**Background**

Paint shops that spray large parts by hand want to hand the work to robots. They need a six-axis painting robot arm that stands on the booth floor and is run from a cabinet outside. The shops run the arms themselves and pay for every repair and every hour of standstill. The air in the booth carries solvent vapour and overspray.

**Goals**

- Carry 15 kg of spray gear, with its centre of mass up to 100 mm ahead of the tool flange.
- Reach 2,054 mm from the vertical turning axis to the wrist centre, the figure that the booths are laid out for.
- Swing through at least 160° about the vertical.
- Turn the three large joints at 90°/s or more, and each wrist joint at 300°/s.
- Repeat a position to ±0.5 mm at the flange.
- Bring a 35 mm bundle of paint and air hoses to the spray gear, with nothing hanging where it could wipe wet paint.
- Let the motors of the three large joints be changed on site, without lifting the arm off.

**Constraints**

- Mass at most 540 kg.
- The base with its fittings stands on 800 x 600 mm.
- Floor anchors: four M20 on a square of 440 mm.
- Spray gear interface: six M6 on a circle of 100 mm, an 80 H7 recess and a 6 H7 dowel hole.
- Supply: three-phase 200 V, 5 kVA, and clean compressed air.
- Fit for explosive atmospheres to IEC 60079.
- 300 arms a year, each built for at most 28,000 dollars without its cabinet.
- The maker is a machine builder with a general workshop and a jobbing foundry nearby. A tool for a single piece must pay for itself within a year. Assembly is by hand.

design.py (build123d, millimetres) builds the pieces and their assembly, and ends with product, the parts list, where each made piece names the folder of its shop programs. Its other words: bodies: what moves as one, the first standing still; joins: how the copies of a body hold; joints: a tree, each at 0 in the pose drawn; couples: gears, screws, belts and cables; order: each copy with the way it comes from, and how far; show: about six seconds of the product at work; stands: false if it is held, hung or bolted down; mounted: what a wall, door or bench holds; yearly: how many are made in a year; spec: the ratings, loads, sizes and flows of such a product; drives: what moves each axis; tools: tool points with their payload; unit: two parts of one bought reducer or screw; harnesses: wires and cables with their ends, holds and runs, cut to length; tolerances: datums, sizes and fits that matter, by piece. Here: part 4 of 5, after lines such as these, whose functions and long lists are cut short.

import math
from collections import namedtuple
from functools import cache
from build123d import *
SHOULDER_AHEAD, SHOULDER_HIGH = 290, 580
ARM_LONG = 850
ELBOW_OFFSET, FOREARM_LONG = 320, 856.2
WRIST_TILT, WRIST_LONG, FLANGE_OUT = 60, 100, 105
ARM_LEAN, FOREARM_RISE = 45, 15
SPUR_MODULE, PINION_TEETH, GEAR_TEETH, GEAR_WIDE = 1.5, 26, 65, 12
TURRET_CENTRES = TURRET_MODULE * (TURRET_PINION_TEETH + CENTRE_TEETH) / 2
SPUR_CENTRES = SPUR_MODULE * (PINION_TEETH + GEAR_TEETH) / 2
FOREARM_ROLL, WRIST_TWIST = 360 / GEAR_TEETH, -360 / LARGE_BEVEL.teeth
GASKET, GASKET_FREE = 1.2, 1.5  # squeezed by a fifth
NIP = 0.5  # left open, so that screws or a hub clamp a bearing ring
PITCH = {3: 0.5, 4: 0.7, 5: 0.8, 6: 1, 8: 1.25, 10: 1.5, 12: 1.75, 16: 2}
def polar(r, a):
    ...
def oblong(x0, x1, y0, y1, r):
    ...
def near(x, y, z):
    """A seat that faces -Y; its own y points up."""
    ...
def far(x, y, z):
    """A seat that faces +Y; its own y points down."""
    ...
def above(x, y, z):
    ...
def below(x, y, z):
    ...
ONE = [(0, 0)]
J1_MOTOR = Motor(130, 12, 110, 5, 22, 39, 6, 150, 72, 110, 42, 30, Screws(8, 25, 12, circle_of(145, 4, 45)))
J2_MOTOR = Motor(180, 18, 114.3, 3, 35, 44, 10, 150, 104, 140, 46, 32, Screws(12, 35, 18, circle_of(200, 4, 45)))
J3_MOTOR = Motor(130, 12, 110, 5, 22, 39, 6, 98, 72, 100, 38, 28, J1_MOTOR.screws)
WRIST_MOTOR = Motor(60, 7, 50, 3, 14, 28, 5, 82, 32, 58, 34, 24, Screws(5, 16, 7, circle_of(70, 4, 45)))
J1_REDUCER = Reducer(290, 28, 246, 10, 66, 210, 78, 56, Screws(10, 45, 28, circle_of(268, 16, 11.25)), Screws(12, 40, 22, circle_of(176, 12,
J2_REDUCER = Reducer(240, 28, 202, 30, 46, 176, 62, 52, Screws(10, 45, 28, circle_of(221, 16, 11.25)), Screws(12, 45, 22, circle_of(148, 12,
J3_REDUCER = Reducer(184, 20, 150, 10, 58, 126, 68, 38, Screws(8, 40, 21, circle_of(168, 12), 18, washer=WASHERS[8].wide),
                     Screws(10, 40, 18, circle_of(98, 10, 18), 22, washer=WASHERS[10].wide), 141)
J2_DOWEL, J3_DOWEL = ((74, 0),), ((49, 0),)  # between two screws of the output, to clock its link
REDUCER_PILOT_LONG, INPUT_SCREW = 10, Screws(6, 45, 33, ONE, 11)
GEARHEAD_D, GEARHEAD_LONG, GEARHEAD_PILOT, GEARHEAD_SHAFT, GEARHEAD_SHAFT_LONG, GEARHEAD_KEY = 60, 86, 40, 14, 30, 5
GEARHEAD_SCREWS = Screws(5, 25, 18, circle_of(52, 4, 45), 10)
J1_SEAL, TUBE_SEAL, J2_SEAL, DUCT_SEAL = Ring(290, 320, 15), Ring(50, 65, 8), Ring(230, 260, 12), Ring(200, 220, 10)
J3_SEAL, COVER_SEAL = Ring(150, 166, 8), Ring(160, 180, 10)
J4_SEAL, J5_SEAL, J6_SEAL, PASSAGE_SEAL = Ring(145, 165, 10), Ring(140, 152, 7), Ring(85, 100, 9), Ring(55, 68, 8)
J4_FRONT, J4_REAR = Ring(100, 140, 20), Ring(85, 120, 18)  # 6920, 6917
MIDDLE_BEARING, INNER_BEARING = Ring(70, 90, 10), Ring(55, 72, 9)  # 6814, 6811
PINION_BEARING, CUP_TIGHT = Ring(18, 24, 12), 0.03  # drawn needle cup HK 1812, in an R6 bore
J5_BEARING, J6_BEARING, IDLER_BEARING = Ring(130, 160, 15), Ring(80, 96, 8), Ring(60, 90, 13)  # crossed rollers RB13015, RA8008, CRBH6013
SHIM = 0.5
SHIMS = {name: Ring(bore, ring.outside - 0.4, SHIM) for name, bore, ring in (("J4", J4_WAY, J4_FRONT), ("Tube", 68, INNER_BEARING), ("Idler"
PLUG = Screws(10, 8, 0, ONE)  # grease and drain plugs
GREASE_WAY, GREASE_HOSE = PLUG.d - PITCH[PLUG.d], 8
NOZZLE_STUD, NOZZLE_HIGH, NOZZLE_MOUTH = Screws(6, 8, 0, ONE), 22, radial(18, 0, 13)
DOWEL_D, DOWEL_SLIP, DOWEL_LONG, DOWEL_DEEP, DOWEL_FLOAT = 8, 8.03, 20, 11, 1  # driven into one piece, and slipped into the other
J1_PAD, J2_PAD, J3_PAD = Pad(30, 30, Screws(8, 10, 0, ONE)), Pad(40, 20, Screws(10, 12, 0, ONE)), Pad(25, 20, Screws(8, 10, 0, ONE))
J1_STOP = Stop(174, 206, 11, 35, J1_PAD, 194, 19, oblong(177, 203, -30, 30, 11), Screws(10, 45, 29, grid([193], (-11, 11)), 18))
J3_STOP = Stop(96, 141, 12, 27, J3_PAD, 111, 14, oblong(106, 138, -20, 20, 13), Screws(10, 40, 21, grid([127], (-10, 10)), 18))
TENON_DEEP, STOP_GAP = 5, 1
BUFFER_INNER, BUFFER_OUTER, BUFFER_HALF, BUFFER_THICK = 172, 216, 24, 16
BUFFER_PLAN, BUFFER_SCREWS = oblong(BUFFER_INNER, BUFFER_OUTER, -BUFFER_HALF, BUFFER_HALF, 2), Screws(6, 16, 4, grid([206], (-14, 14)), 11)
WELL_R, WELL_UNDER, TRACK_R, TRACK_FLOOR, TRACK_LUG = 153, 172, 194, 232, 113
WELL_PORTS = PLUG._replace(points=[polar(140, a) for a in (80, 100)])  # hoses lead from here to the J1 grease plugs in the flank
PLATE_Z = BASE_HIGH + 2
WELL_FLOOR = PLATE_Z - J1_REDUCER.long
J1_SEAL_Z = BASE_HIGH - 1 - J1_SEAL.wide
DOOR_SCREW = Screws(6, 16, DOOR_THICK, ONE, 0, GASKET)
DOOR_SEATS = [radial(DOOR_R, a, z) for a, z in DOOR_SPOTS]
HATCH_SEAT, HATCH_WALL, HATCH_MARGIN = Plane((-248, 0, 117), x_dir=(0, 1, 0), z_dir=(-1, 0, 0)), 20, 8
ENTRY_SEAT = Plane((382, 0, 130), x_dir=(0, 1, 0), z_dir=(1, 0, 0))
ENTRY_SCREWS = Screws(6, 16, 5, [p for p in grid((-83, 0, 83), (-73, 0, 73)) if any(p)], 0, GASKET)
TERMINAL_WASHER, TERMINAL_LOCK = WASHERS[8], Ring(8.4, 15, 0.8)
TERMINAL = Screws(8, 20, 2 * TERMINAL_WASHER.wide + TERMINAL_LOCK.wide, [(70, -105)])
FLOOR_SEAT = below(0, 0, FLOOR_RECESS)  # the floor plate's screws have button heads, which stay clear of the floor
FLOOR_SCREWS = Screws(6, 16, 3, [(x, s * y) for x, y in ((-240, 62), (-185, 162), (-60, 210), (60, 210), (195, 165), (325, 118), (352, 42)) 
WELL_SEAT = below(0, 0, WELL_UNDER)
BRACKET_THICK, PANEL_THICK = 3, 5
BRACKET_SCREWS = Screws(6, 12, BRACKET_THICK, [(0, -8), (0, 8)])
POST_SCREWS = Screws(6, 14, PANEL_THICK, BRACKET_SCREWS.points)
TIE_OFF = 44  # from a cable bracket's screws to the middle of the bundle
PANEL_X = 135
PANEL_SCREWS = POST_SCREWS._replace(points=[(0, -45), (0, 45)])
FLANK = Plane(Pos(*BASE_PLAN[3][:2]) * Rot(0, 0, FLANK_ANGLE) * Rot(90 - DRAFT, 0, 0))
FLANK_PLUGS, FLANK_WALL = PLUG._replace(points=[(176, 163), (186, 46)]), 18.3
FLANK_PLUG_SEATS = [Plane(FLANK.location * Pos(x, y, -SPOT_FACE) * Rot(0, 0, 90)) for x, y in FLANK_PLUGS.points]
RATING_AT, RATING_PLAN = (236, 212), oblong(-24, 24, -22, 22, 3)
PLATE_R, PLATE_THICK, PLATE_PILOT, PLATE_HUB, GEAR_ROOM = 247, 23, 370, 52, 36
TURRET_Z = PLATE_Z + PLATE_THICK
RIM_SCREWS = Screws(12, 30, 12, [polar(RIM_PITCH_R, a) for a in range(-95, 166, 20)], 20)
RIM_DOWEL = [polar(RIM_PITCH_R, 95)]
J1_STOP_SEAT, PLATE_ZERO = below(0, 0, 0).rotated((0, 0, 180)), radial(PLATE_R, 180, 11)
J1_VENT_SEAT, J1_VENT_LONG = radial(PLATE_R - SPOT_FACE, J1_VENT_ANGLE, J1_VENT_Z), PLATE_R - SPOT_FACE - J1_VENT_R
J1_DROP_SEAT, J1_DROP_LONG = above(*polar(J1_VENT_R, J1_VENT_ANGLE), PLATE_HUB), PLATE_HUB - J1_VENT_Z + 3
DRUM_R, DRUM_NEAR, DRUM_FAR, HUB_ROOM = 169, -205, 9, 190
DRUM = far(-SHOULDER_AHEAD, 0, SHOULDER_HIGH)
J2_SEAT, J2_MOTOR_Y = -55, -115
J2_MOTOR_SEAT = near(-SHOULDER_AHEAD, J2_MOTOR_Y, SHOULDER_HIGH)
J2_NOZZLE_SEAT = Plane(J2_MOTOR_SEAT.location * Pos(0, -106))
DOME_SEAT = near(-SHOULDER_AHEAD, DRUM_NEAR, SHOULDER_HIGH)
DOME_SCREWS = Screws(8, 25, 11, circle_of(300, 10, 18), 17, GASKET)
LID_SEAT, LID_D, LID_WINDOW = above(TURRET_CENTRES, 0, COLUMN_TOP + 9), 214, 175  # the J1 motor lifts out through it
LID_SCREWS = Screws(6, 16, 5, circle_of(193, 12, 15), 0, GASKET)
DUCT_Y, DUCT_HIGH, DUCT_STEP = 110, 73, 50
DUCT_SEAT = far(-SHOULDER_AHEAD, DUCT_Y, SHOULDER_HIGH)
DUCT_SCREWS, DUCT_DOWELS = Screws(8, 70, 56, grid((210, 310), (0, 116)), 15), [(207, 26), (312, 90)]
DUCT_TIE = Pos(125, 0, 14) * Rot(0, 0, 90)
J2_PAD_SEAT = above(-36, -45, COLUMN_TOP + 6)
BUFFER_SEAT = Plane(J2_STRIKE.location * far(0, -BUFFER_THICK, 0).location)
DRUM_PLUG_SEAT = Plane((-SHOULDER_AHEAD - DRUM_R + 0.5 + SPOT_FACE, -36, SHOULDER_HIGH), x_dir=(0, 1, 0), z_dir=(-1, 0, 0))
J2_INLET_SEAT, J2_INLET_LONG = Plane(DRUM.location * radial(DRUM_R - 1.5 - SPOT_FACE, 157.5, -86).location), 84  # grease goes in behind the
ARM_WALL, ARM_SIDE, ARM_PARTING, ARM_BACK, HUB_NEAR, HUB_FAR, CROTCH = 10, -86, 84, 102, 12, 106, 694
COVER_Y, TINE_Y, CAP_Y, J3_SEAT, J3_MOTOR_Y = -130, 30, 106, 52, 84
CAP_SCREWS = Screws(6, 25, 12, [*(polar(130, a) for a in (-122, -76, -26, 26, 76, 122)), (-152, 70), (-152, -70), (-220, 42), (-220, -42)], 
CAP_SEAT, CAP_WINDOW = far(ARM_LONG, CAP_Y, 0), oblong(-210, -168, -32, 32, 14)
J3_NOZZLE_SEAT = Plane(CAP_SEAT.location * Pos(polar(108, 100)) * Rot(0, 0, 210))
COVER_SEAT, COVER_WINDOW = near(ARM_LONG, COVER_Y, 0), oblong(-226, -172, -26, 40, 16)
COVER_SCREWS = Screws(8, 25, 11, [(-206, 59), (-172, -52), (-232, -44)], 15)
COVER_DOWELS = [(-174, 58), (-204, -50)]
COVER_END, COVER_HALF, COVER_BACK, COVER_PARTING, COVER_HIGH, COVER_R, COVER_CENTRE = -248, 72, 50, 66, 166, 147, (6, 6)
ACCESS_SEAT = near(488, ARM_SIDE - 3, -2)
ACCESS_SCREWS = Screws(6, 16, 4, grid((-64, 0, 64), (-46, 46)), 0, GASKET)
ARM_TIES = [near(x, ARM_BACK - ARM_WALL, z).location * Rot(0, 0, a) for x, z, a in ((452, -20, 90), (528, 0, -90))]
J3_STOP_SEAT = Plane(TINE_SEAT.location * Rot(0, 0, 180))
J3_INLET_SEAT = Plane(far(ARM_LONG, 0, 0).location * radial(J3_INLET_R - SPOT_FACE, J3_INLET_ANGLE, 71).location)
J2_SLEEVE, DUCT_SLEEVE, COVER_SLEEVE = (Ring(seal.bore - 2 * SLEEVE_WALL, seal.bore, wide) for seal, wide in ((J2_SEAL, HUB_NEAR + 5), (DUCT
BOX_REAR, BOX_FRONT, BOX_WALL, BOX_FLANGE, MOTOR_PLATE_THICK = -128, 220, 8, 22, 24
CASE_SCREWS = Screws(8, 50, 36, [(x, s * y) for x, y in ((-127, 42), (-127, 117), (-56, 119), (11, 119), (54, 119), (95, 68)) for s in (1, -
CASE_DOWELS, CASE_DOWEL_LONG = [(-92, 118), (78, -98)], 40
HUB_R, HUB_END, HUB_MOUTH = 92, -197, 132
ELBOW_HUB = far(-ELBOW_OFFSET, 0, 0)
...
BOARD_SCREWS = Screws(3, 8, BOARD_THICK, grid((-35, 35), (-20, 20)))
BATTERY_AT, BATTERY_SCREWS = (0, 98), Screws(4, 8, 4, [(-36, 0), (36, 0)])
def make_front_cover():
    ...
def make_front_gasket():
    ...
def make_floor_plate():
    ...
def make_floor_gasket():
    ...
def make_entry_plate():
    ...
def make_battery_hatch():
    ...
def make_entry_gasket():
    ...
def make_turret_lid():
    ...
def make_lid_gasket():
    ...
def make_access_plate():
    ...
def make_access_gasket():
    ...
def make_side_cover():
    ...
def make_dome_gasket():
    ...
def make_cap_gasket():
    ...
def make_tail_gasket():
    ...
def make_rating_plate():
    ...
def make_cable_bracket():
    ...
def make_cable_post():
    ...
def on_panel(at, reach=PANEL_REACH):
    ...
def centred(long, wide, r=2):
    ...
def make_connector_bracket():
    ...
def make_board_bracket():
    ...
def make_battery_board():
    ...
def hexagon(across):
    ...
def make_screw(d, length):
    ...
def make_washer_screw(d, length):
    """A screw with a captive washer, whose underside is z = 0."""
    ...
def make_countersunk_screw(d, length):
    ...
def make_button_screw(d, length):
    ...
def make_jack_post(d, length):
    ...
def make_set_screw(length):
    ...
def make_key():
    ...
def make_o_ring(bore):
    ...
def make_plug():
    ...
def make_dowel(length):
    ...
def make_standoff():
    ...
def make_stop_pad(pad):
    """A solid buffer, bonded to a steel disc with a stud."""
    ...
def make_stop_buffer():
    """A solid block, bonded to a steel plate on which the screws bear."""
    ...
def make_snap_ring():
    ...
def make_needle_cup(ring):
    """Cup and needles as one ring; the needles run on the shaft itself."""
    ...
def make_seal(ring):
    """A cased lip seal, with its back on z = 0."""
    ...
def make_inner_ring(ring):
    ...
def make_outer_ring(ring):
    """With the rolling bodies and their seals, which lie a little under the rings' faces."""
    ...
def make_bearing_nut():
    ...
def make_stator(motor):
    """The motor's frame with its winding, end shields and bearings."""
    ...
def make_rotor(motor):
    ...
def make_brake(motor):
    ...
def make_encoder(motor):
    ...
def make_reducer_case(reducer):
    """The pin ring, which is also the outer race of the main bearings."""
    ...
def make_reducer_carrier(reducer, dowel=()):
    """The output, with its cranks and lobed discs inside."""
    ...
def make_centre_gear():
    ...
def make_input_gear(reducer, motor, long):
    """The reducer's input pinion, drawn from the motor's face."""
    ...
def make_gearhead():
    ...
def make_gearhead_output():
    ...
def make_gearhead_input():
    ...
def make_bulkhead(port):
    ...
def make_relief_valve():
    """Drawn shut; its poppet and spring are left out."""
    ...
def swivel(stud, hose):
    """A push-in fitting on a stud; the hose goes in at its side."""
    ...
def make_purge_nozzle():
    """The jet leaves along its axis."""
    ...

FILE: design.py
@cache
def make_grease_elbow():
    with BuildPart() as elbow:
        add(swivel(PLUG, GREASE_HOSE))
        drill(5, -PLUG.length, NOZZLE_MOUTH.origin.Z)
    return elbow.part


@cache
def make_lock_nut(port):
    with BuildPart() as nut:
        prism(hexagon(port.across), -6, 0)
        drill(port.d, -6, 0)
    return nut.part


def make_socket(socket):
    """A panel socket: its flange lies on z = 0, with the mouth above."""
    with BuildPart() as body:
        prism(centred(*socket.flange), 0, socket.screws.grip)
        prism(centred(*socket.window), -socket.deep, 0, inset=0.35)
        prism(centred(*socket.shell), 0, socket.mouth)
        prism(centred(*socket.shell), socket.mouth / 2, socket.mouth, inset=socket.mouth / 10, mode=Mode.SUBTRACT)
        prism(centred(*socket.shell), socket.mouth / 2, socket.mouth - 0.5, inset=socket.mouth / 6)
        clear(socket.screws)
    return body.part


@cache
def make_battery():
    with BuildPart() as pack:
        prism(oblong(-42, 42, -8, 8, 4), 0, BATTERY_SCREWS.grip)
        prism(oblong(-28, 28, -17, 17, 4), 0, BATTERY_HIGH)
        clear(BATTERY_SCREWS)
    return pack.part


# ================================================================ where the links stand
LOWER = Pos(-SHOULDER_AHEAD, 0, SHOULDER_HIGH) * Rot(0, ARM_LEAN - 90, 0)
ELBOW = Pos((LOWER * Pos(ARM_LONG, 0, 0)).position)
UPPER = ELBOW * Rot(0, FOREARM_RISE - 90, 0) * Pos(ELBOW_OFFSET, 0, 0)
FORE = UPPER * Rot(0, 0, FOREARM_ROLL)
WRIST = FORE * Pos(0, 0, FOREARM_LONG) * Rot(0, -WRIST_TILT, 0)
HEAD_AT = WRIST * Rot(0, 0, WRIST_TWIST)
HAND = HEAD_AT * Pos(0, 0, WRIST_LONG) * Rot(0, -WRIST_TILT, 0)
TOOL = HAND * Rot(0, 0, -WRIST_TWIST)
TURNED_OVER = Rot(180, 0, 0)
ON_GASKET, SQUEEZED = Pos(0, 0, GASKET), Pos(0, 0, GASKET - GASKET_FREE)

J1_AT = below(0, 0, PLATE_Z).location
J2_AT = DRUM.offset(J2_SEAT).location
J3_AT = LOWER * near(ARM_LONG, J3_SEAT, 0).location
J1_SHAFT = below(TURRET_CENTRES, 0, PLATE_Z + PLATE_HUB).location
GEARHEADS = {axis: UPPER * Pos(*polar(SPUR_CENTRES, angle), BOX_FRONT) for axis, angle in WRIST_DRIVES.items()}
IN_MESH = {axis: Rot(0, 0, 180 + 180 / PINION_TEETH + angle * (1 + GEAR_TEETH / PINION_TEETH)) for axis, angle in WRIST_DRIVES.items()}
MOTORS = {"J1": J1_SHAFT * Rot(0, 0, 90), "J2": DRUM.offset(J2_MOTOR_Y).location, "J3": LOWER * near(ARM_LONG, J3_MOTOR_Y, 0).location * Rot(0, 0, 180),
          **{axis: GEARHEADS[axis] * Pos(0, 0, -GEARHEAD_LONG) * Rot(0, 0, angle) for axis, angle in (("J4", 90), ("J5", 180), ("J6", 180))}}
WRIST_MOTORS = [MOTORS[axis] for axis in WRIST_DRIVES]
ENTRY_AT = ENTRY_SEAT.location * ON_GASKET
CONNECTORS_AT = below(PANEL_X, 0, WELL_UNDER).location
POWER_AT, SIGNAL_AT = (CONNECTORS_AT * on_panel(socket.at).location for socket in (POWER_SOCKET, SIGNAL_SOCKET))
EARTHS = [WELL_SEAT.location * Pos(WELL_EARTHS.points[0]), CONNECTORS_AT * on_panel(EARTH_SCREW.points[0]).location, ENTRY_AT * TURNED_OVER * Pos(ENTRY_EARTH.points[0]),
          WELL_SEAT.location * Pos(WELL_EARTHS.points[1])]
TERMINAL_AT = ENTRY_SEAT.location * Pos(TERMINAL.points[0])
BATTERY_PANEL_AT = Rot(0, 0, 180) * CONNECTORS_AT
BOARD_PLACE = BATTERY_PANEL_AT * on_panel(BOARD_AT, BOARD_REACH).location * Pos(0, 0, STANDOFF_LONG - PANEL_THICK)
BATTERY_PLACE = BATTERY_PANEL_AT * on_panel(BATTERY_AT, BOARD_REACH).location
DUCT_AT, COVER_AT = DUCT_SEAT.location, LOWER * COVER_SEAT.location
J2_OUTPUT, J3_OUTPUT = J2_AT * Rot(0, 0, ARM_LEAN - 90) * Pos(0, 0, J2_REDUCER.long), UPPER * near(-ELBOW_OFFSET, J3_SEAT - J3_REDUCER.long, 0).location
DOMES = [DOME_SEAT.location, DUCT_AT * Pos(0, 0, DUCT_HIGH)]
TAIL_AT = UPPER * TAIL_SEAT.location
FUNNEL_AT = TAIL_AT * ON_GASKET * Pos(0, 0, TAIL_HIGH)
CASE_AT = UPPER * Pos(0, 0, CASE_Z)
BRACKETS = [below(-TIE_OFF, 0, WELL_UNDER).location, DUCT_AT * DUCT_TIE, *(LOWER * place for place in ARM_TIES)]
POSTS = [Pos(-TIE_OFF, 0, PLATE_Z + PLATE_HUB), UPPER * Pos(0, 0, BOX_FRONT) * PLATE_TIE.location]
NOZZLES = [J2_NOZZLE_SEAT.location, LOWER * J3_NOZZLE_SEAT.location, UPPER * Pos(0, 0, BOX_FRONT) * WRIST_NOZZLE_SEAT.location]
J1_STOP_AT, J3_STOP_AT = Pos(0, 0, PLATE_Z) * J1_STOP_SEAT.location, LOWER * J3_STOP_SEAT.location
PLUGS = [*(spot.location for spot in FLANK_PLUG_SEATS), Pos(0, 0, PLATE_Z) * J1_VENT_SEAT.location, J2_INLET_SEAT.location, DRUM_PLUG_SEAT.location, LOWER * J3_INLET_SEAT.location,
         UPPER * J3_OUTLET_SEAT.location, *(CASE_AT * spot.location for spot in CASE_PLUG_SEATS), *(body * spot.location for body, spot in zip((WRIST, HEAD_AT), WRIST_PLUG_SEATS)),
         Pos(0, 0, PLATE_Z) * J1_DROP_SEAT.location]
GREASE_ELBOWS = [*(FLANK.location * Pos(x, y, -FLANK_WALL) * Rot(0, 180, 0) for x, y in FLANK_PLUGS.points), *(WELL_SEAT.location * Pos(p) * Rot(0, 0, a) for p, a in zip(WELL_PORTS.points, (0, 45)))]
TUBE_FLANGES = [FORE * Pos(0, 0, SPINDLE_END) * TURNED_OVER, FORE * Pos(0, 0, TUBE_END)]
APEX = FORE * Pos(0, 0, FOREARM_LONG) * TURNED_OVER
SMALL_BEVELS = [APEX, WRIST * Pos(0, 0, WRIST_LONG) * TURNED_OVER]
INNER_BEARINGS = [UPPER * Pos(0, 0, z) for z in (CASE_Z - INNER_BEARING.wide, GEAR_Z["J5"], INNER_FRONT_Z)]
PINION_BEARINGS = [CASE_AT * Pos(x, y, PINION_WALL) for x, y in PINION_SPOTS]
LINERS = [FORE * Pos(0, 0, FOREARM_LONG), HEAD_AT * Pos(0, 0, WRIST_LONG)]
CLAMP_SEATS = [HEAD_AT * Pos(0, 0, RING_TOP), TUBE_FLANGES[1] * Pos(0, 0, TUBE_PILOT_LONG)]
KEYS = [*(FORE * Pos(0, 0, z) * key.location for z, keys in ((GEAR_Z["J4"], [SPINDLE_KEY]), (MIDDLE_Z, MIDDLE_KEYS), (INNER_Z, INNER_KEYS)) for key in keys), WRIST * IDLER_KEY.location]

SHEET_COVERS = {"Front cover": (DOOR_SCREW, *(spot.location for spot in DOOR_SEATS)), "Hatch": (ENTRY_SCREWS, HATCH_SEAT.location), "Floor plate": (FLOOR_SCREWS, FLOOR_SEAT.location),
                "Entry plate": (ENTRY_SCREWS, ENTRY_SEAT.location), "Access plate": (ACCESS_SCREWS, LOWER * ACCESS_SEAT.location)}


def head_seats(screws, *faces):
    return [face * Pos(x, y, screws.gasket + screws.grip) for face in faces for x, y in screws.points]


def screwed(screws, *faces, make=make_screw):
    """The screws of a pattern on each joint face."""
    return [place * make(screws.d, screws.length) for place in head_seats(screws, *faces)]


def dowelled(points, face):
    return [face * Pos(x, y, -DOWEL_LONG / 2) * make_dowel(DOWEL_LONG) for x, y in points]


def earthed(screws, *faces, make=make_screw):
    """The screws of a sheet cover; the first stands on its serrated washer."""
    return [place * Pos(0, 0, 0 if k else COVER_WASHER.wide) * make(screws.d, screws.length) for k, place in enumerate(head_seats(screws, *faces))]


if __name__ == "__main__":
    assembly = Compound(children=[
        Location() * make_base(),  # Base-1
        Pos(0, 0, J1_SEAL_Z + J1_SEAL.wide) * TURNED_OVER * make_seal(J1_SEAL),  # J1 seal-1
        Pos(0, 0, WELL_FLOOR - TUBE_SEAL.wide - 1) * make_seal(TUBE_SEAL),  # Cable tube seal-1
        Location() * make_front_gasket(),  # Front gasket-1
        Location() * make_front_cover(),  # Front cover-1
        *earthed(*SHEET_COVERS["Front cover"]),  # Front cover screw
        HATCH_SEAT.location * ON_GASKET * make_battery_hatch(),  # Battery hatch-1
        *earthed(*SHEET_COVERS["Hatch"]),  # Hatch screw
        FLOOR_SEAT.location * SQUEEZED * make_floor_gasket(),  # Floor gasket-1
        FLOOR_SEAT.location * ON_GASKET * make_floor_plate(),  # Floor plate-1
        *earthed(*SHEET_COVERS["Floor plate"], make=make_button_screw),  # Floor plate screw
        *[spot.location * SQUEEZED * make_entry_gasket() for spot in (ENTRY_SEAT, HATCH_SEAT)],  # Entry gasket
        ENTRY_AT * make_entry_plate(),  # Entry plate-1
        *earthed(*SHEET_COVERS["Entry plate"]),  # Entry plate screw
        *[head_seats(*cover)[0] * make_flat_ring(COVER_WASHER) for cover in SHEET_COVERS.values()],  # Cover lock washer
        *[ENTRY_AT * Pos(p) * make_bulkhead(POWER_GLAND) for p in POWER_GLAND.points],  # Power gland
        *[ENTRY_AT * Pos(p) * make_lock_nut(POWER_GLAND) for p in POWER_GLAND.points],  # Power gland nut
        *[ENTRY_AT * Pos(p) * make_bulkhead(SIGNAL_GLAND) for p in SIGNAL_GLAND.points],  # Signal gland
        *[ENTRY_AT * Pos(p) * make_lock_nut(SIGNAL_GLAND) for p in SIGNAL_GLAND.points],  # Signal gland nut
        *[ENTRY_AT * Pos(p) * make_bulkhead(AIR_INLET) for p in AIR_INLET.points],  # Air inlet
        *[ENTRY_AT * Pos(p) * make_lock_nut(AIR_INLET) for p in AIR_INLET.points],  # Air inlet nut
        *[ENTRY_AT * Pos(p) * make_bulkhead(AIR_OUTLET) for p in AIR_OUTLET.points],  # Air outlet
        *[ENTRY_AT * Pos(p) * make_lock_nut(AIR_OUTLET) for p in AIR_OUTLET.points],  # Air outlet nut
        *[ENTRY_AT * Pos(p) * make_relief_valve() for p in RELIEF_VALVE.points],  # Relief valve
        *[ENTRY_AT * Pos(p) * make_lock_nut(RELIEF_VALVE) for p in RELIEF_VALVE.points],  # Relief valve nut
        FLANK.location * Pos(RATING_AT) * make_rating_plate(),  # Rating plate-1
        CONNECTORS_AT * make_connector_bracket(),  # Connector bracket-1
        POWER_AT * make_socket(POWER_SOCKET),  # Power socket-1
        *screwed(POWER_SOCKET.screws, POWER_AT),  # Socket screw
        SIGNAL_AT * make_socket(SIGNAL_SOCKET),  # Signal socket-1
        *screwed(SIGNAL_SOCKET.screws, SIGNAL_AT, make=make_jack_post),  # Jack screw
        *screwed(EARTH_SCREW._replace(points=ONE), *EARTHS),  # Earth screw
        *[place * make_flat_ring(EARTH_WASHER) for place in EARTHS],  # Earth lock washer
        *[TERMINAL_AT * Pos(0, 0, k * TERMINAL_WASHER.wide) * make_flat_ring(TERMINAL_WASHER) for k in (0, 1)],  # Earth terminal washer
        TERMINAL_AT * Pos(0, 0, 2 * TERMINAL_WASHER.wide) * make_flat_ring(TERMINAL_LOCK),  # Earth terminal lock washer-1
        *screwed(TERMINAL, ENTRY_SEAT.location),  # Earth terminal screw
        BATTERY_PANEL_AT * make_board_bracket(),  # Board bracket-1
        *screwed(PANEL_SCREWS, CONNECTORS_AT, BATTERY_PANEL_AT),  # Panel screw
        *[BOARD_PLACE * Pos(x, y, -STANDOFF_LONG) * make_standoff() for x, y in BOARD_SCREWS.points],  # Standoff
        BOARD_PLACE * make_battery_board(),  # Battery board-1
        *screwed(BOARD_SCREWS, BOARD_PLACE),  # Board screw
        BATTERY_PLACE * make_battery(),  # Encoder battery-1
        *screwed(BATTERY_SCREWS, BATTERY_PLACE),  # Battery screw
        *[place * make_cable_bracket() for place in BRACKETS],  # Cable bracket
        *[place * make_cable_post() for place in POSTS],  # Cable post
        *screwed(BRACKET_SCREWS, *BRACKETS),  # Bracket screw
        *screwed(POST_SCREWS, *POSTS),  # Post screw
        J1_STOP_AT * make_stop_block(J1_STOP),  # J1 stop block-1
        *screwed(J1_STOP.screws, J1_STOP_AT * Pos(0, 0, -TENON_DEEP)),  # J1 stop screw
        *[J1_STOP_AT * spot.location * make_stop_pad(J1_PAD) for spot in pad_seats(J1_STOP)],  # J1 stop pad
        J2_PAD_SEAT.location * make_stop_pad(J2_PAD),  # J2 stop pad-1
        BUFFER_SEAT.location * make_stop_buffer(),  # J2 stop buffer-1
        *screwed(BUFFER_SCREWS, BUFFER_SEAT.location),  # J2 stop screw
        J3_STOP_AT * make_stop_block(J3_STOP),  # J3 stop block-1
        *screwed(J3_STOP.screws, J3_STOP_AT * Pos(0, 0, -TENON_DEEP)),  # J3 stop screw
        *[J3_STOP_AT * spot.location * make_stop_pad(J3_PAD) for spot in pad_seats(J3_STOP)],  # J3 stop pad
        *[place * make_grease_elbow() for place in GREASE_ELBOWS],  # Grease elbow
        *[place * make_plug() for place in PLUGS],  # Screw plug

        J1_AT * make_reducer_case(J1_REDUCER),  # J1 reducer case-1
        J1_AT * make_reducer_carrier(J1_REDUCER),  # J1 reducer carrier-1
        J1_AT * make_centre_gear(),  # J1 centre gear-1
        *screwed(J1_REDUCER.case_screws, J1_AT),  # J1 case screw
        *screwed(J1_REDUCER.output_screws, J1_AT * Pos(0, 0, J1_REDUCER.long)),  # J1 output screw
        Pos(0, 0, PLATE_Z) * make_turret_plate(),  # Turret plate-1
        Pos(0, 0, PLATE_Z + PLATE_HUB - CABLE_TUBE_LONG) * make_cable_tube(),  # Cable tube-1
        MOTORS["J1"] * make_stator(J1_MOTOR),  # J1 stator-1
        J1_SHAFT * make_rotor(J1_MOTOR),  # J1 rotor-1
        MOTORS["J1"] * Pos(0, 0, -J1_MOTOR.body) * make_brake(J1_MOTOR),  # J1 brake-1
        MOTORS["J1"] * make_encoder(J1_MOTOR),  # J1 encoder-1
        *screwed(J1_MOTOR.screws, J1_SHAFT * TURNED_OVER),  # J1 motor screw
        J1_SHAFT * Pos(0, 0, J1_PINION_Z) * make_j1_pinion(),  # J1 pinion-1
        J1_SHAFT * Pos(0, 0, J1_PINION_Z) * J1_PINION_SCREW.location * make_set_screw(SET_SCREW.length),  # Pinion set screw-1
        Location() * make_turret(),  # Turret-1
        *dowelled(RIM_DOWEL, Pos(0, 0, TURRET_Z)),  # Turret dowel
        *screwed(RIM_SCREWS, Pos(0, 0, TURRET_Z)),  # Turret screw
        LID_SEAT.location * SQUEEZED * make_lid_gasket(),  # Lid gasket-1
        LID_SEAT.location * ON_GASKET * make_turret_lid(),  # Turret lid-1
        *screwed(LID_SCREWS, LID_SEAT.location, make=make_countersunk_screw),  # Lid screw

        J2_AT * make_reducer_case(J2_REDUCER),  # J2 reducer case-1
        J2_AT * Rot(0, 0, ARM_LEAN - 90) * make_reducer_carrier(J2_REDUCER, J2_DOWEL),  # J2 reducer carrier-1
        MOTORS["J2"] * make_input_gear(J2_REDUCER, J2_MOTOR, 108),  # J2 input gear-1
        *screwed(INPUT_SCREW, MOTORS["J2"] * Pos(0, 0, J2_MOTOR.shaft_long), MOTORS["J3"] * Pos(0, 0, J3_MOTOR.shaft_long)),  # Input gear screw
        *screwed(J2_REDUCER.case_screws, J2_AT),  # J2 case screw
        *screwed(J2_REDUCER.output_screws, J2_OUTPUT, make=make_washer_screw),  # J2 output screw
        *dowelled(J2_DOWEL, J2_OUTPUT),  # J2 dowel
        DRUM.offset(DRUM_FAR - 1).location * TURNED_OVER * make_seal(J2_SEAL),  # J2 seal-1
        MOTORS["J2"] * make_stator(J2_MOTOR),  # J2 stator-1
        MOTORS["J2"] * make_rotor(J2_MOTOR),  # J2 rotor-1
        MOTORS["J2"] * Pos(0, 0, -J2_MOTOR.body) * make_brake(J2_MOTOR),  # J2 brake-1
        MOTORS["J2"] * make_encoder(J2_MOTOR),  # J2 encoder-1
        *screwed(J2_MOTOR.screws, J2_MOTOR_SEAT.location),  # J2 motor screw
        *[place * SQUEEZED * make_dome_gasket() for place in DOMES],  # Dome gasket
        DOMES[0] * ON_GASKET * make_motor_dome(),  # Motor dome-1
        DOMES[1] * ON_GASKET * make_cable_dome(),  # Cable dome-1
        *screwed(DOME_SCREWS, *DOMES),  # Dome screw
        *dowelled(DUCT_DOWELS, DUCT_AT),  # Duct dowel
        DUCT_AT * make_shoulder_duct(),  # Shoulder duct-1
        DUCT_AT * make_seal(DUCT_SEAL),  # Duct seal-1
        *screwed(DUCT_SCREWS, DUCT_SEAT.location),  # Duct screw

        LOWER * make_lower_arm(),  # Lower arm-1
        LOWER * far(0, HUB_NEAR - J2_SLEEVE.wide, 0).location * make_sleeve(J2_SLEEVE),  # J2 wear sleeve-1
        LOWER * near(0, HUB_FAR + DUCT_SLEEVE.wide, 0).location * make_sleeve(DUCT_SLEEVE),  # Duct wear sleeve-1
        LOWER * ACCESS_SEAT.location * SQUEEZED * make_access_gasket(),  # Access gasket-1
        LOWER * ACCESS_SEAT.location * ON_GASKET * make_access_plate(),  # Access plate-1
        *earthed(*SHEET_COVERS["Access plate"]),  # Access plate screw
        J3_AT * make_reducer_case(J3_REDUCER),  # J3 reducer case-1
        UPPER * near(-ELBOW_OFFSET, J3_SEAT, 0).location * make_reducer_carrier(J3_REDUCER, J3_DOWEL),  # J3 reducer carrier-1
        MOTORS["J3"] * make_input_gear(J3_REDUCER, J3_MOTOR, 86),  # J3 input gear-1
        *screwed(J3_REDUCER.case_screws, J3_AT * TURNED_OVER, make=make_washer_screw),  # J3 case screw
        *screwed(J3_REDUCER.output_screws, J3_OUTPUT, make=make_washer_screw),  # J3 output screw
        *dowelled(J3_DOWEL, J3_OUTPUT),  # J3 dowel
        UPPER * ELBOW_HUB.offset(TINE_Y - 4).location * TURNED_OVER * make_seal(J3_SEAL),  # J3 seal-1
        MOTORS["J3"] * make_stator(J3_MOTOR),  # J3 stator-1
        MOTORS["J3"] * make_rotor(J3_MOTOR),  # J3 rotor-1
        MOTORS["J3"] * Pos(0, 0, -J3_MOTOR.body) * make_brake(J3_MOTOR),  # J3 brake-1
        MOTORS["J3"] * make_encoder(J3_MOTOR),  # J3 encoder-1
        *screwed(J3_MOTOR.screws, MOTORS["J3"] * TURNED_OVER),  # J3 motor screw
        LOWER * CAP_SEAT.location * SQUEEZED * make_cap_gasket(),  # Cap gasket-1
        LOWER * CAP_SEAT.location * ON_GASKET * make_elbow_cap(),  # Elbow cap-1
        *screwed(CAP_SCREWS, LOWER * CAP_SEAT.location),  # Elbow cap screw
        *dowelled(COVER_DOWELS, COVER_AT),  # Cover dowel
        COVER_AT * make_elbow_cover(),  # Elbow cover-1
        COVER_AT * Pos(0, 0, COVER_BACK) * make_seal(COVER_SEAL),  # Cover seal-1
        *screwed(COVER_SCREWS, COVER_AT),  # Elbow cover screw

        UPPER * make_elbow_housing(),  # Elbow housing-1
        UPPER * ELBOW_HUB.offset(HUB_END).location * make_sleeve(COVER_SLEEVE),  # Cover wear sleeve-1
        TAIL_AT * SQUEEZED * make_tail_gasket(),  # Tail gasket-1
        TAIL_AT * ON_GASKET * make_wrist_motor_cover(),  # Wrist motor cover-1
        *screwed(TAIL_SCREWS, TAIL_AT),  # Tail screw
        FUNNEL_AT * make_hose_funnel(),  # Hose funnel-1
        FUNNEL_AT * Pos(0, 0, FUNNEL_GROOVE[1] + GROOVE_WIDE / 2) * make_o_ring(FUNNEL_RING),  # Funnel O-ring-1
        FUNNEL_AT * Pos(0, 0, GUIDE_GROOVE[1] + GROOVE_WIDE / 2) * make_o_ring(GUIDE_D),  # Guide O-ring-1
        *screwed(FUNNEL_SCREWS, FUNNEL_AT),  # Funnel screw
        UPPER * Pos(0, 0, GUIDE_END) * make_hose_guide(),  # Hose guide-1
        UPPER * Pos(0, 0, BOX_FRONT) * make_motor_plate(),  # Motor plate-1
        *[place * make_purge_nozzle() for place in NOZZLES],  # Purge nozzle
        *[UPPER * Pos(x, y, (BOX_FRONT + CASE_Z - CASE_DOWEL_LONG) / 2) * make_dowel(CASE_DOWEL_LONG) for x, y in CASE_DOWELS],  # Case dowel
        INNER_BEARINGS[0] * Pos(0, 0, -PASSAGE_SEAL.wide) * make_seal(PASSAGE_SEAL),  # Passage seal-1
        *[place * make_gearhead() for place in GEARHEADS.values()],  # Gearhead
        *[place * IN_MESH[axis] * make_gearhead_output() for axis, place in GEARHEADS.items()],  # Gearhead output
        *[place * make_gearhead_input() for place in WRIST_MOTORS],  # Gearhead input
        *screwed(GEARHEAD_SCREWS, *GEARHEADS.values()),  # Gearhead screw
        *[place * make_stator(WRIST_MOTOR) for place in WRIST_MOTORS],  # Wrist stator
        *[place * make_rotor(WRIST_MOTOR) for place in WRIST_MOTORS],  # Wrist rotor
        *[place * Pos(0, 0, -WRIST_MOTOR.body) * make_brake(WRIST_MOTOR) for place in WRIST_MOTORS],  # Wrist brake
        *[place * make_encoder(WRIST_MOTOR) for place in WRIST_MOTORS],  # Wrist encoder
        *screwed(WRIST_MOTOR.screws, *(place * TURNED_OVER for place in WRIST_MOTORS)),  # Wrist motor screw
        GEARHEADS["J4"] * IN_MESH["J4"] * Pos(0, 0, PINION_Z - BOX_FRONT) * make_pinion_shaft("J4"),  # J4 pinion-1
        GEARHEADS["J5"] * IN_MESH["J5"] * Pos(0, 0, PINION_Z - BOX_FRONT) * make_pinion_shaft("J5"),  # J5 pinion-1
        GEARHEADS["J6"] * IN_MESH["J6"] * Pos(0, 0, PINION_Z - BOX_FRONT) * make_pinion_shaft("J6"),  # J6 pinion-1
        *[place * make_needle_cup(PINION_BEARING) for place in PINION_BEARINGS],  # Pinion bearing
        CASE_AT * make_gear_case(),  # Gear case-1
        *screwed(CASE_SCREWS, UPPER * Pos(0, 0, BOX_FRONT)),  # Gear case screw
        CASE_AT * SIDE_SEAT.location * make_side_cover(),  # Side cover-1
        *screwed(SIDE_SCREWS, CASE_AT * SIDE_SEAT.location),  # Side cover screw
        UPPER * Pos(0, 0, J4_FRONT_Z - SHIM) * make_flat_ring(SHIMS["J4"]),  # J4 shim-1
        UPPER * Pos(0, 0, CAP_Z) * make_j4_clamp_ring(),  # J4 clamp ring-1
        *screwed(J4_CLAMP_SCREWS, UPPER * Pos(0, 0, CAP_Z)),  # J4 clamp screw
        UPPER * Pos(0, 0, CAP_Z) * make_front_cap(),  # Front cap-1
        UPPER * Pos(0, 0, CAP_Z + J4_SEAL_Z) * TURNED_OVER * make_seal(J4_SEAL),  # J4 seal-1
        *screwed(FRONT_SCREWS, UPPER * Pos(0, 0, CAP_Z)),  # Front cap screw

        FORE * Pos(0, 0, GEAR_Z["J4"]) * make_j4_spindle(),  # J4 spindle-1
        FORE * Pos(0, 0, J4_SLEEVE_Z + J4_SLEEVE.wide) * TURNED_OVER * make_sleeve(J4_SLEEVE),  # J4 wear sleeve-1
        UPPER * Pos(0, 0, J4_FRONT_Z) * make_inner_ring(J4_FRONT),  # J4 front bearing inner-1
        UPPER * Pos(0, 0, J4_FRONT_Z) * make_outer_ring(J4_FRONT),  # J4 front bearing outer-1
        UPPER * Pos(0, 0, J4_FRONT_Z - BEARING_NUT.wide) * make_bearing_nut(),  # Bearing nut-1
        CASE_AT * Pos(0, 0, J4_REAR_Z) * make_inner_ring(J4_REAR),  # J4 rear bearing inner-1
        CASE_AT * Pos(0, 0, J4_REAR_Z) * make_outer_ring(J4_REAR),  # J4 rear bearing outer-1
        FORE * Pos(0, 0, GEAR_Z["J4"]) * make_tube_gear("J4"),  # J4 gear-1
        FORE * Pos(0, 0, GEAR_Z["J5"]) * make_tube_gear("J5"),  # J5 gear-1
        FORE * Pos(0, 0, GEAR_Z["J6"]) * make_tube_gear("J6"),  # J6 gear-1
        *[place * make_tube_flange() for place in TUBE_FLANGES],  # Tube flange
        FORE * Pos(0, 0, SPINDLE_END + TUBE_NECK) * make_outer_tube(),  # Outer tube-1
        *screwed(TUBE_SCREWS, *(place * TURNED_OVER for place in TUBE_FLANGES)),  # Tube screw
        FORE * Pos(0, 0, MIDDLE_Z) * make_middle_tube(),  # Middle tube-1
        FORE * Pos(0, 0, MIDDLE_BEARING_Z) * make_inner_ring(MIDDLE_BEARING),  # Middle bearing inner-1
        FORE * Pos(0, 0, MIDDLE_BEARING_Z) * make_outer_ring(MIDDLE_BEARING),  # Middle bearing outer-1
        FORE * Pos(0, 0, INNER_Z) * make_inner_tube(),  # Inner tube-1
        *[place * make_inner_ring(INNER_BEARING) for place in INNER_BEARINGS],  # Tube bearing inner
        *[place * make_outer_ring(INNER_BEARING) for place in INNER_BEARINGS],  # Tube bearing outer
        APEX * make_drive_bevel_gear(),  # Drive bevel gear-1
        *[place * make_small_bevel_gear() for place in SMALL_BEVELS],  # Small bevel gear
        *[place * make_key() for place in KEYS],  # Gear key
        TUBE_FLANGES[1] * make_middle_shim(),  # Middle shim-1
        APEX * Pos(0, 0, SMALL_HUB - SHIM) * make_flat_ring(SHIMS["Tube"]),  # Tube shim-1
        APEX * Pos(0, 0, SNAP_GROOVE[1]) * make_snap_ring(),  # Snap ring-1

        *[place * make_wrist_liner() for place in LINERS],  # Wrist liner
        *[place * leg.offset(LINER_GROOVE[2] - LINER_SEAL.wide).location * make_flat_ring(LINER_SEAL) for place in LINERS for leg in LINER_LEGS],  # Liner seal
        *screwed(LINER_SCREWS, WRIST * LINER_SEAT.location, HAND * LINER_SEAT.location),  # Liner screw

        WRIST * make_first_wrist_body(),  # First wrist body-1
        WRIST * Pos(0, 0, SEAM_Z) * make_ring_nut(),  # Ring nut-1
        WRIST * Pos(0, 0, SEAM_Z) * NUT_LOCK_SEAT.location * make_set_screw(NUT_LOCK.length),  # Ring nut set screw-1
        WRIST * Pos(0, 0, SEAM_Z + J5_BEARING.wide + J5_SEAL.wide + 1) * TURNED_OVER * make_seal(J5_SEAL),  # J5 seal-1
        WRIST * Pos(0, 0, SEAM_Z) * make_inner_ring(J5_BEARING),  # J5 bearing inner-1
        WRIST * Pos(0, 0, SEAM_Z) * make_outer_ring(J5_BEARING),  # J5 bearing outer-1
        HEAD_AT * make_ring_bevel_gear(),  # Ring bevel gear-1
        *screwed(RING_SCREWS, HEAD_AT * below(0, 0, RING_TOP + NIP).location),  # Ring bevel screw
        HEAD_AT * make_second_wrist_body(),  # Second wrist body-1
        HEAD_AT * Pos(0, 0, SEAM_Z + J5_BEARING.wide) * make_sleeve(J5_SLEEVE),  # J5 wear sleeve-1
        WRIST * make_idler_bevel_gear(),  # Idler bevel gear-1
        WRIST * Pos(0, 0, IDLER_Z) * make_inner_ring(IDLER_BEARING),  # Idler bearing inner-1
        WRIST * Pos(0, 0, IDLER_Z) * make_outer_ring(IDLER_BEARING),  # Idler bearing outer-1
        HEAD_AT * Pos(0, 0, IDLER_Z - SHIM) * make_flat_ring(SHIMS["Idler"]),  # Idler shim-1
        *[place * Pos(0, 0, NIP) * make_clamp_ring() for place in CLAMP_SEATS],  # Clamp ring
        *screwed(CLAMP_SCREWS, *CLAMP_SEATS),  # Clamp ring screw
        HAND * Pos(0, 0, J6_BEARING_Z - SHIM) * make_flat_ring(SHIMS["J6"]),  # J6 shim-1
        TOOL * make_flange_spindle(),  # Flange spindle-1
        HAND * Pos(0, 0, J6_BEARING_Z) * make_inner_ring(J6_BEARING),  # J6 bearing inner-1
        HAND * Pos(0, 0, J6_BEARING_Z) * make_outer_ring(J6_BEARING),  # J6 bearing outer-1
        HAND * Pos(0, 0, J6_SEAT) * make_bearing_retainer(),  # Bearing retainer-1
        HAND * Pos(0, 0, J6_SEAT + SPIGOT_GROOVE[1] + GROOVE_WIDE / 2) * make_o_ring(RETAINER_RING),  # Retainer O-ring-1
        HAND * Pos(0, 0, J6_SEAT + RETAINER_LONG) * TURNED_OVER * make_seal(J6_SEAL),  # J6 seal-1
        *screwed(RETAINER_SCREWS, HAND * Pos(0, 0, J6_SEAT - NIP)),  # Retainer screw
        TOOL * Pos(0, 0, J6_SEAT) * make_tool_flange(),  # Tool flange-1
        *screwed(FLANGE_SCREWS, TOOL * Pos(0, 0, SPINDLE_NOSE)),  # Flange screw
    ])


# ================================================================ the product
def at(frame, x=0, y=0, z=0):
    return [round(v, 4) for v in (frame * Pos(x, y, z)).position]


def way(frame, x=0, y=0, z=1):
    return [round(v, 7) for v in (frame * Pos(x, y, z)).position - frame.position]


def one(*names):
    return [f"{name}-1" for name in names]


def some(name, first, last):
    return [f"{name}-{k}" for k in range(first, last + 1)]


def every(*names):
    """All copies of these screws."""
    return [copy for name in names for copy in some(name, 1, len(SCREWS[name][0].points) * SCREWS[name][1])]


def bearing(name, k=1):
    return [f"{name} bearing inner-{k}", f"{name} bearing outer-{k}"]


def made(material, finish, *names):
    return {name: {"folder": name.lower().replace(" ", "_"), "material": material, "finish": finish} for name in names}


def thread(male, d, pitch, z0, z1):
    return [{"male": male, "d": d, "pitch": pitch, "from": [0, 0, z0], "to": [0, 0, z1]}]


def tapped(screws, face, deep=None):
    return [{"male": False, "d": screws.d, "pitch": PITCH[screws.d], "from": at(face.location, x, y), "to": at(face.location, x, y, -(deep or thread_depths(screws)[0]))} for x, y in screws.points]


def washer_screw(screws):
    return {"bought": f"socket head screw with captive hardened washer, M{screws.d}x{screws.length}", "material": "steel", "finish": "blackened steel",
            "threads": thread(True, screws.d, PITCH[screws.d], 0, screws.washer - screws.length)}


def motor_pieces(axis, name, grams):
    finishes = {"stator": "black paint", "rotor": "steel", "brake": "dark grey paint", "encoder": "#b02820 plastic"}
    return {f"{axis} {part}": {"bought": name, "finish": finish, "grams": g} for (part, finish), g in zip(finishes.items(), grams)}


def reducer_pieces(axis, reducer, name, gear, grams):
    case = tapped(reducer.case_screws, below(0, 0, 0), reducer.flange_long) if reducer.case_screws.sink else []
    parts = {"reducer case": case, "reducer carrier": tapped(reducer.output_screws, above(0, 0, reducer.long)), gear: []}
    return {f"{axis} {part}": {"bought": name, "material": "steel", "finish": "steel", "grams": g, "threads": threads} for (part, threads), g in zip(parts.items(), grams)}


def bearing_pieces(name, kind, grams):
    return {f"{name} bearing {ring}": {"bought": kind, "material": "steel", "finish": "steel", "grams": round(grams * share)} for ring, share in (("inner", 0.35), ("outer", 0.65))}


def put(copies, source=None, travel=80):
    return {"put": [copies] if isinstance(copies, str) else copies, **({"from": source, "travel": travel} if source else {})}


def singly(copies, source, travel):
    return [put(copy, source, travel) for copy in copies]


def group(name, first, *steps):
    return {"group": name, "steps": [put(first), *steps]}


def shut(gasket, cover, screws, source, travel=60, washer=0):
    return [put(gasket, source, travel), put(cover, source, travel), *([put(f"Cover lock washer-{washer}", source)] if washer else []), put(screws, source)]


def key_in(k, source):
    """The k-th key comes along its tube and drops into its seat."""
    return {"put": [f"Gear key-{k}"], "path": [way(KEYS[k - 1], z=KEY_SUNK + 1), [50 * v for v in source]]}


def plug_in(k):
    return put(f"Screw plug-{k}", way(PLUGS[k - 1]), 30)


def padded(axis, stop, place):
    return group(f"{axis} stop", f"{axis} stop block-1", *(put(f"{axis} stop pad-{k}", way(place * spot.location), 30) for k, spot in enumerate(pad_seats(stop), 1)))


def sealed_liner(k):
    return group(f"liner {k}", f"Wrist liner-{k}", *(put(f"Liner seal-{2 * k - 1 + side}", way(LINERS[k - 1] * leg.location), 15) for side, leg in enumerate(LINER_LEGS)))


def motor_unit(axis, k=1):
    return [f"{axis} {part}-{k}" for part in ("stator", "brake", "encoder", "rotor")]


def fit(frame, size="H8", **more):
    """The tolerance of a round feature, by a point on its axis."""
    return {"at": at(frame), "size": size, **more}


def bearing_seat(frame, d, size="H7"):
    """A bore that holds a bearing or places a gear."""
    return fit(frame, size, d=d, position=0.03 if d <= 100 else 0.05, ra=1.6)


def journal(z, d, size="js6"):
    """A turned or ground seat for a bearing ring, a gear or a sleeve."""
    return fit(Pos(0, 0, z), size, d=d, ra=0.8)


def seal_seat(frame, seal):
    return fit(frame, d=seal.outside)


def seal_land(z, d, size="h8"):
    return fit(Pos(0, 0, z), size, d=d, ra=0.4)


def hinge(name, on, moves, frame, span=None):
    return {"name": name, "type": "hinge", "on": on, "moves": moves, "at": at(frame), "axis": way(frame), **({"range": span} if span else {})}


BLUE = "#2f8cf5 paint"
UP, DOWN, NEAR, FAR, FRONT, REAR = [0, 0, 1], [0, 0, -1], [0, -1, 0], [0, 1, 0], [-1, 0, 0], [1, 0, 0]
AHEAD, BACK, J5_OUT, J5_IN, J6_OUT = way(UPPER), way(UPPER, z=-1), way(WRIST), way(WRIST, z=-1), way(HAND)
GEARHEAD_RATIO = 20
SPUR_RATIO = GEAR_TEETH / PINION_TEETH
# each screw's pattern, and how often the pattern is used
SCREWS = {
    "Front cover screw": (DOOR_SCREW, len(DOOR_SEATS)), "Floor plate screw": (FLOOR_SCREWS, 1), "Entry plate screw": (ENTRY_SCREWS, 1), "Socket screw": (POWER_SOCKET.screws, 1),
    "Jack screw": (SIGNAL_SOCKET.screws, 1), "Earth screw": (ENTRY_EARTH, len(EARTHS)), "Panel screw": (PANEL_SCREWS, 2), "Board screw": (BOARD_SCREWS, 1), "Battery screw": (BATTERY_SCREWS, 1),
    "Bracket screw": (BRACKET_SCREWS, len(BRACKETS)), "Post screw": (POST_SCREWS, len(POSTS)), "Turret screw": (RIM_SCREWS, 1), "Lid screw": (LID_SCREWS, 1),
    "Hatch screw": (ENTRY_SCREWS, 1), "J1 stop screw": (J1_STOP.screws, 1), "J3 stop screw": (J3_STOP.screws, 1), "Clamp ring screw": (CLAMP_SCREWS, len(CLAMP_SEATS)),
    "J2 stop screw": (BUFFER_SCREWS, 1), "J4 clamp screw": (J4_CLAMP_SCREWS, 1), "Side cover screw": (SIDE_SCREWS, 1), "Earth terminal screw": (TERMINAL, 1),
    **{f"{axis} {part} screw": (screws, 1) for axis, reducer, motor in (("J1", J1_REDUCER, J1_MOTOR), ("J2", J2_REDUCER, J2_MOTOR), ("J3", J3_REDUCER, J3_MOTOR))
       for part, screws in (("case", reducer.case_screws), ("output", reducer.output_screws), ("motor", motor.screws))},
    "Input gear screw": (INPUT_SCREW, 2), "Dome screw": (DOME_SCREWS, 2), "Duct screw": (DUCT_SCREWS, 1), "Access plate screw": (ACCESS_SCREWS, 1), "Elbow cap screw": (CAP_SCREWS, 1), "Elbow cover screw": (COVER_SCREWS, 1),
    "Tail screw": (TAIL_SCREWS, 1), "Funnel screw": (FUNNEL_SCREWS, 1), "Gearhead screw": (GEARHEAD_SCREWS, 3), "Wrist motor screw": (WRIST_MOTOR.screws, 3),
    "Gear case screw": (CASE_SCREWS, 1), "Front cap screw": (FRONT_SCREWS, 1), "Tube screw": (TUBE_SCREWS, 2), "Ring bevel screw": (RING_SCREWS, 1),
    "Liner screw": (LINER_SCREWS, len(LINERS)), "Retainer screw": (RETAINER_SCREWS, 1), "Flange screw": (FLANGE_SCREWS, 1),
}
# each lip seal, and the piece that it is pressed into; case and lip are drawn at their fitted sizes
SEALS = {"J1 seal": (J1_SEAL, "Base"), "Cable tube seal": (TUBE_SEAL, "Base"), "J2 seal": (J2_SEAL, "Turret"), "Duct seal": (DUCT_SEAL, "Shoulder duct"), "J3 seal": (J3_SEAL, "Elbow housing"),
         "Cover seal": (COVER_SEAL, "Elbow cover"), "Passage seal": (PASSAGE_SEAL, "Motor plate"), "J4 seal": (J4_SEAL, "Front cap"), "J5 seal": (J5_SEAL, "Ring nut"), "J6 seal": (J6_SEAL, "Bearing retainer")}

PIECES = {
    **made("ductile iron", BLUE, "Base", "Turret plate", "Turret", "J4 spindle"),
    # The foundry delivers A356 solution-treated and aged (T6)
    **made("aluminium A356", BLUE, "Motor dome", "Cable dome", "Shoulder duct", "Lower arm", "Elbow cap", "Elbow cover", "Elbow housing", "Wrist motor cover", "Gear case", "First wrist body", "Second wrist body"),
    **made("aluminium 6061-T6", BLUE, "Motor plate", "Front cap", "Ring nut"),
    **made("aluminium 6061-T6", "aluminium", "Hose guide"),
    **made("aluminium 5052-H32", BLUE, "Access plate", "Rating plate"),
    **made("mild steel S235", BLUE, "Front cover", "Floor plate", "Entry plate", "Battery hatch", "Turret lid", "Side cover"),
    **made("mild steel S235", "zinc steel", "Connector bracket", "Board bracket", "Cable bracket", "Cable post"),
    **made("structural steel S355", BLUE, "Tube flange", "Outer tube"),
    **made("structural steel S355", "steel", "Middle tube", "Clamp ring", "J4 clamp ring"),
    **made("steel C45", "steel", "Cable tube", "Inner tube"),
    **made("steel C45", BLUE, "J1 stop block", "J3 stop block"),
    **made("stainless steel 420", "steel", *(f"{name} wear sleeve" for name in ("J2", "Duct", "Cover", "J4", "J5"))),
    **made("spring steel", "steel", "Middle shim", *(f"{name} shim" for name in SHIMS)),
    **made("steel C45", "brass", "Bearing retainer", "Tool flange"),
    **made("case-hardening steel 16MnCr5", "steel", "J1 pinion", "J4 pinion", "J5 pinion", "J6 pinion", "J4 gear", "J5 gear", "J6 gear"),
    **made("alloy steel 42CrMo4", "steel", "Drive bevel gear", "Ring bevel gear", "Small bevel gear", "Idler bevel gear", "Flange spindle"),
    **made("rubber NBR", "black rubber", *(f"{name} gasket" for name in ("Front", "Floor", "Entry", "Lid", "Dome", "Access", "Cap", "Tail"))),
    **made("PTFE", "white plastic", "Hose funnel"),
    **made("PA12", "white plastic", "Wrist liner"),
    **made("FR4", "green plastic", "Battery board"),
    **motor_pieces("J1", "AC servo motor 200 V 2.5 kW, 12 N m at 2000 rpm, 3000 rpm max, frame 130, with shaft oil seal, 24 V brake 16 N m and 17-bit absolute encoder", (7600, 3300, 1800, 300)),
    **motor_pieces("J2", "AC servo motor 200 V 3.5 kW, 16.7 N m at 2000 rpm, 3000 rpm max, frame 180, with shaft oil seal, 24 V brake 35 N m and 17-bit absolute encoder", (13200, 6900, 3600, 300)),
    **motor_pieces("J3", "AC servo motor 200 V 1.3 kW, 6.2 N m at 2000 rpm, 3000 rpm max, frame 130, with shaft oil seal, 24 V brake 9 N m and 17-bit absolute encoder", (4700, 2000, 1300, 300)),
    **motor_pieces("Wrist", "AC servo motor 200 V 400 W, 1.27 N m at 3000 rpm, 6000 rpm max, frame 60, with 24 V brake 1.4 N m and 17-bit absolute encoder", (850, 380, 400, 70)),
    **reducer_pieces("J1", J1_REDUCER, "hollow cycloidal reducer 53:1, 1500 N m, with main bearings and centre gear (RV-155C class)", "centre gear", (9800, 23000, 2200)),
    **reducer_pieces("J2", J2_REDUCER, "cycloidal reducer 156:1, 1600 N m, with main bearings and input gear (RV-160N class)", "input gear", (5800, 16300, 550)),
    **reducer_pieces("J3", J3_REDUCER, "cycloidal reducer 141:1, 600 N m, with main bearings and input gear (RV-60N class)", "input gear", (3200, 5700, 300)),
    **{name: {"bought": "planetary gearbox size 60, 20:1, 44 N m rated and 70 N m peak, backlash 3 arcmin", "material": "steel", "finish": "steel", "grams": grams} for name, grams in (("Gearhead", 880), ("Gearhead output", 120), ("Gearhead input", 100))},
    "Pinion bearing": {"bought": "drawn cup needle roller bearing HK 1812, 18 x 24 x 12", "material": "steel", "finish": "steel", "grams": 13},
    **bearing_pieces("J4 front", "ball bearing 6920 2RS, 100 x 140 x 20", 830),
    **bearing_pieces("J4 rear", "ball bearing 6917 2RS C3, 85 x 120 x 18", 540),
    **bearing_pieces("Middle", "ball bearing 6814 2RS C3, 70 x 90 x 10", 135),
    **bearing_pieces("Tube", "ball bearing 6811 2RS C3, 55 x 72 x 9", 80),
    **bearing_pieces("Idler", "crossed roller bearing CRBH6013, open, 60 x 90 x 13", 330),
    **bearing_pieces("J5", "crossed roller bearing RB13015, 130 x 160 x 15", 720),
    **bearing_pieces("J6", "crossed roller bearing RA8008, 80 x 96 x 8", 110),
    **{name: {"bought": "radial shaft seal {} x {} x {} FKM".format(*ring), "material": "rubber FKM", "finish": "black rubber"} for name, (ring, _) in SEALS.items()},
    **{name: {"bought": f"ISO4762 M{screws.d}x{screws.length}"} for name, (screws, _) in SCREWS.items()},
    "Lid screw": {"bought": f"ISO10642 M{LID_SCREWS.d}x{LID_SCREWS.length}"},
    "Floor plate screw": {"bought": f"ISO7380 M{FLOOR_SCREWS.d}x{FLOOR_SCREWS.length}"},
    "Jack screw": {"bought": "D-sub jack post, stud M3 x 6", "material": "brass", "finish": "nickel", "threads": thread(True, 3, PITCH[3], 0, -SIGNAL_SOCKET.screws.length)},
    "Pinion set screw": {"bought": f"ISO4026 M{SET_SCREW.d}x{SET_SCREW.length}"},
    "Ring nut set screw": {"bought": f"ISO4026 M{NUT_LOCK.d}x{NUT_LOCK.length} nylon-tipped"},
    "Gear key": {"bought": f"low parallel key DIN 6885-3 A, {KEY_WIDE} x {KEY_HIGH} x {KEY_LONG}", "material": "steel", "finish": "steel"},
    **{name: washer_screw(SCREWS[name][0]) for name in ("J2 output screw", "J3 output screw", "J3 case screw")},
    "Liner seal": {"bought": f"rotary seal for a bore of {LINER_SOCKET}, PTFE slide ring on an FKM energiser, groove {LINER_SEAL.bore} x 2.2", "material": "rubber FKM", "finish": "black rubber"},
    "Retainer O-ring": {"bought": f"ORING {RETAINER_RING}x{CORD}", "material": "rubber FKM"},
    "Snap ring": {"bought": "snap ring for bores SB 72", "material": "spring steel", "finish": "blackened steel", "flexible": True},
    "Funnel O-ring": {"bought": f"ORING {FUNNEL_RING}x{CORD}"},
    "Guide O-ring": {"bought": f"ORING {GUIDE_D}x{CORD}"},
    **{f"{name} dowel": {"bought": f"ISO2338 {DOWEL_D}x{DOWEL_LONG}"} for name in ("Turret", "J2", "J3", "Duct", "Cover")},
    "Case dowel": {"bought": f"ISO2338 {DOWEL_D}x{CASE_DOWEL_LONG}"},
    "Earth lock washer": {"bought": "serrated lock washer for M5", "material": "steel", "finish": "zinc steel"},
    "Earth terminal washer": {"bought": f"ISO7089 M{TERMINAL.d} stainless"},
    "Earth terminal lock washer": {"bought": "serrated lock washer for M8, stainless", "material": "stainless steel", "finish": "steel"},
    "Cover lock washer": {"bought": "serrated lock washer for M6", "material": "steel", "finish": "zinc steel"},
    "Standoff": {"bought": f"STANDOFF M3x{STANDOFF_LONG}"},
    "Bearing nut": {"bought": "bearing lock nut KM 20, M100 x 2", "material": "steel", "finish": "steel", "threads": thread(False, BEARING_NUT.bore, BEARING_NUT_PITCH, 0, BEARING_NUT.wide)},
    **{f"{axis} stop pad": {"bought": f"polyurethane stop buffer {pad.d} x {pad.high}, 90 Shore A, stud M{pad.stud.d}", "finish": "black plastic", "grams": grams,
                            "threads": thread(True, pad.stud.d, PITCH[pad.stud.d], 0, -pad.stud.length)} for axis, pad, grams in (("J1", J1_PAD, 40), ("J2", J2_PAD, 58), ("J3", J3_PAD, 23))},
    "J2 stop buffer": {"bought": f"polyurethane stop block {2 * BUFFER_HALF} x {BUFFER_OUTER - BUFFER_INNER} x {BUFFER_THICK}, 95 Shore A, on a steel plate with two holes", "finish": "black plastic", "grams": 105},
    "Grease elbow": {"bought": f"swivel push-in elbow for hose {GREASE_HOSE}, stud M10", "material": "brass", "finish": "nickel", "threads": thread(True, PLUG.d, PITCH[PLUG.d], 0, -PLUG.length)},
    "Screw plug": {"bought": "flanged screw plug M10 x 1.5", "material": "steel", "finish": "zinc steel", "threads": thread(True, PLUG.d, PITCH[PLUG.d], 0, -PLUG.length)},
    **{name: {"bought": f"{'Ex e cable gland' if 'gland' in name else 'bulkhead push-in air fitting'} M{port.d} x {port.pitch} for {port.bore} mm, with sealing ring", "material": "brass", "finish": "nickel",
              "threads": thread(True, port.d, port.pitch, ENTRY_SCREWS.grip, -FITTING_DEEP)} for name, port in PORTS.items()},
    **{f"{name} nut": {"bought": f"lock nut M{port.d} x {port.pitch}", "material": "brass", "finish": "nickel", "threads": thread(False, port.d, port.pitch, 0, -6)} for name, port in PORTS.items()},
    "Purge nozzle": {"bought": "air nozzle 2 mm with swivel push-in inlet for hose 6, stud M6", "material": "brass", "finish": "nickel", "threads": thread(True, NOZZLE_STUD.d, PITCH[NOZZLE_STUD.d], 0, -NOZZLE_STUD.length)},
    "Power socket": {"bought": "heavy-duty panel connector size 16B, 40 pins and earth, 500 V 16 A", "finish": "grey paint", "grams": 220},
    "Signal socket": {"bought": "D-sub 25 panel socket", "finish": "nickel", "grams": 25},
    "Encoder battery": {"bought": "lithium encoder back-up pack 3.6 V with lead", "finish": "black plastic", "grams": 55},
}
PIECES["Relief valve"]["bought"] = "purge relief valve M25 x 1.5 with spark arrester and sealing ring, opens at 8 kPa"
PIECES["Earth terminal screw"]["bought"] += " stainless"
PIECES["Gearhead"]["threads"] = tapped(GEARHEAD_SCREWS, Plane.XY) + tapped(WRIST_MOTOR.screws, below(0, 0, -GEARHEAD_LONG))
for name in ("J1 stop screw", "J3 stop screw", "Ring bevel screw", "Flange screw", *(f"{axis} {part} screw" for axis in ("J1", "J2", "J3") for part in ("case", "output"))):
    PIECES[name]["bought"] += " class 12.9"
for name in ("Bracket screw", "Post screw", "Panel screw", "Funnel screw", "Input gear screw", "Ring bevel screw", "Clamp ring screw", "J4 clamp screw", "J2 stop screw", "Liner screw", "Pinion set screw",
             "Ring nut set screw", "Bearing nut"):
    PIECES[name]["bought"] += " with thread lock"
# threads that pass through a wall of the purged room or of a grease bath
for name in ("Front cover screw", "Lid screw", "Dome screw", "Duct screw", "Access plate screw", "Elbow cap screw", "J1 motor screw", "J3 case screw", "Side cover screw",
             "Screw plug", "Grease elbow"):
    PIECES[name]["bought"] += " with thread sealant"
for name, motor in (("J2 rotor", J2_MOTOR), ("J3 rotor", J3_MOTOR)):
    PIECES[name]["threads"] = tapped(INPUT_SCREW, above(0, 0, motor.shaft_long))

BODIES = {
    "base": one("Base", "J1 reducer carrier"),
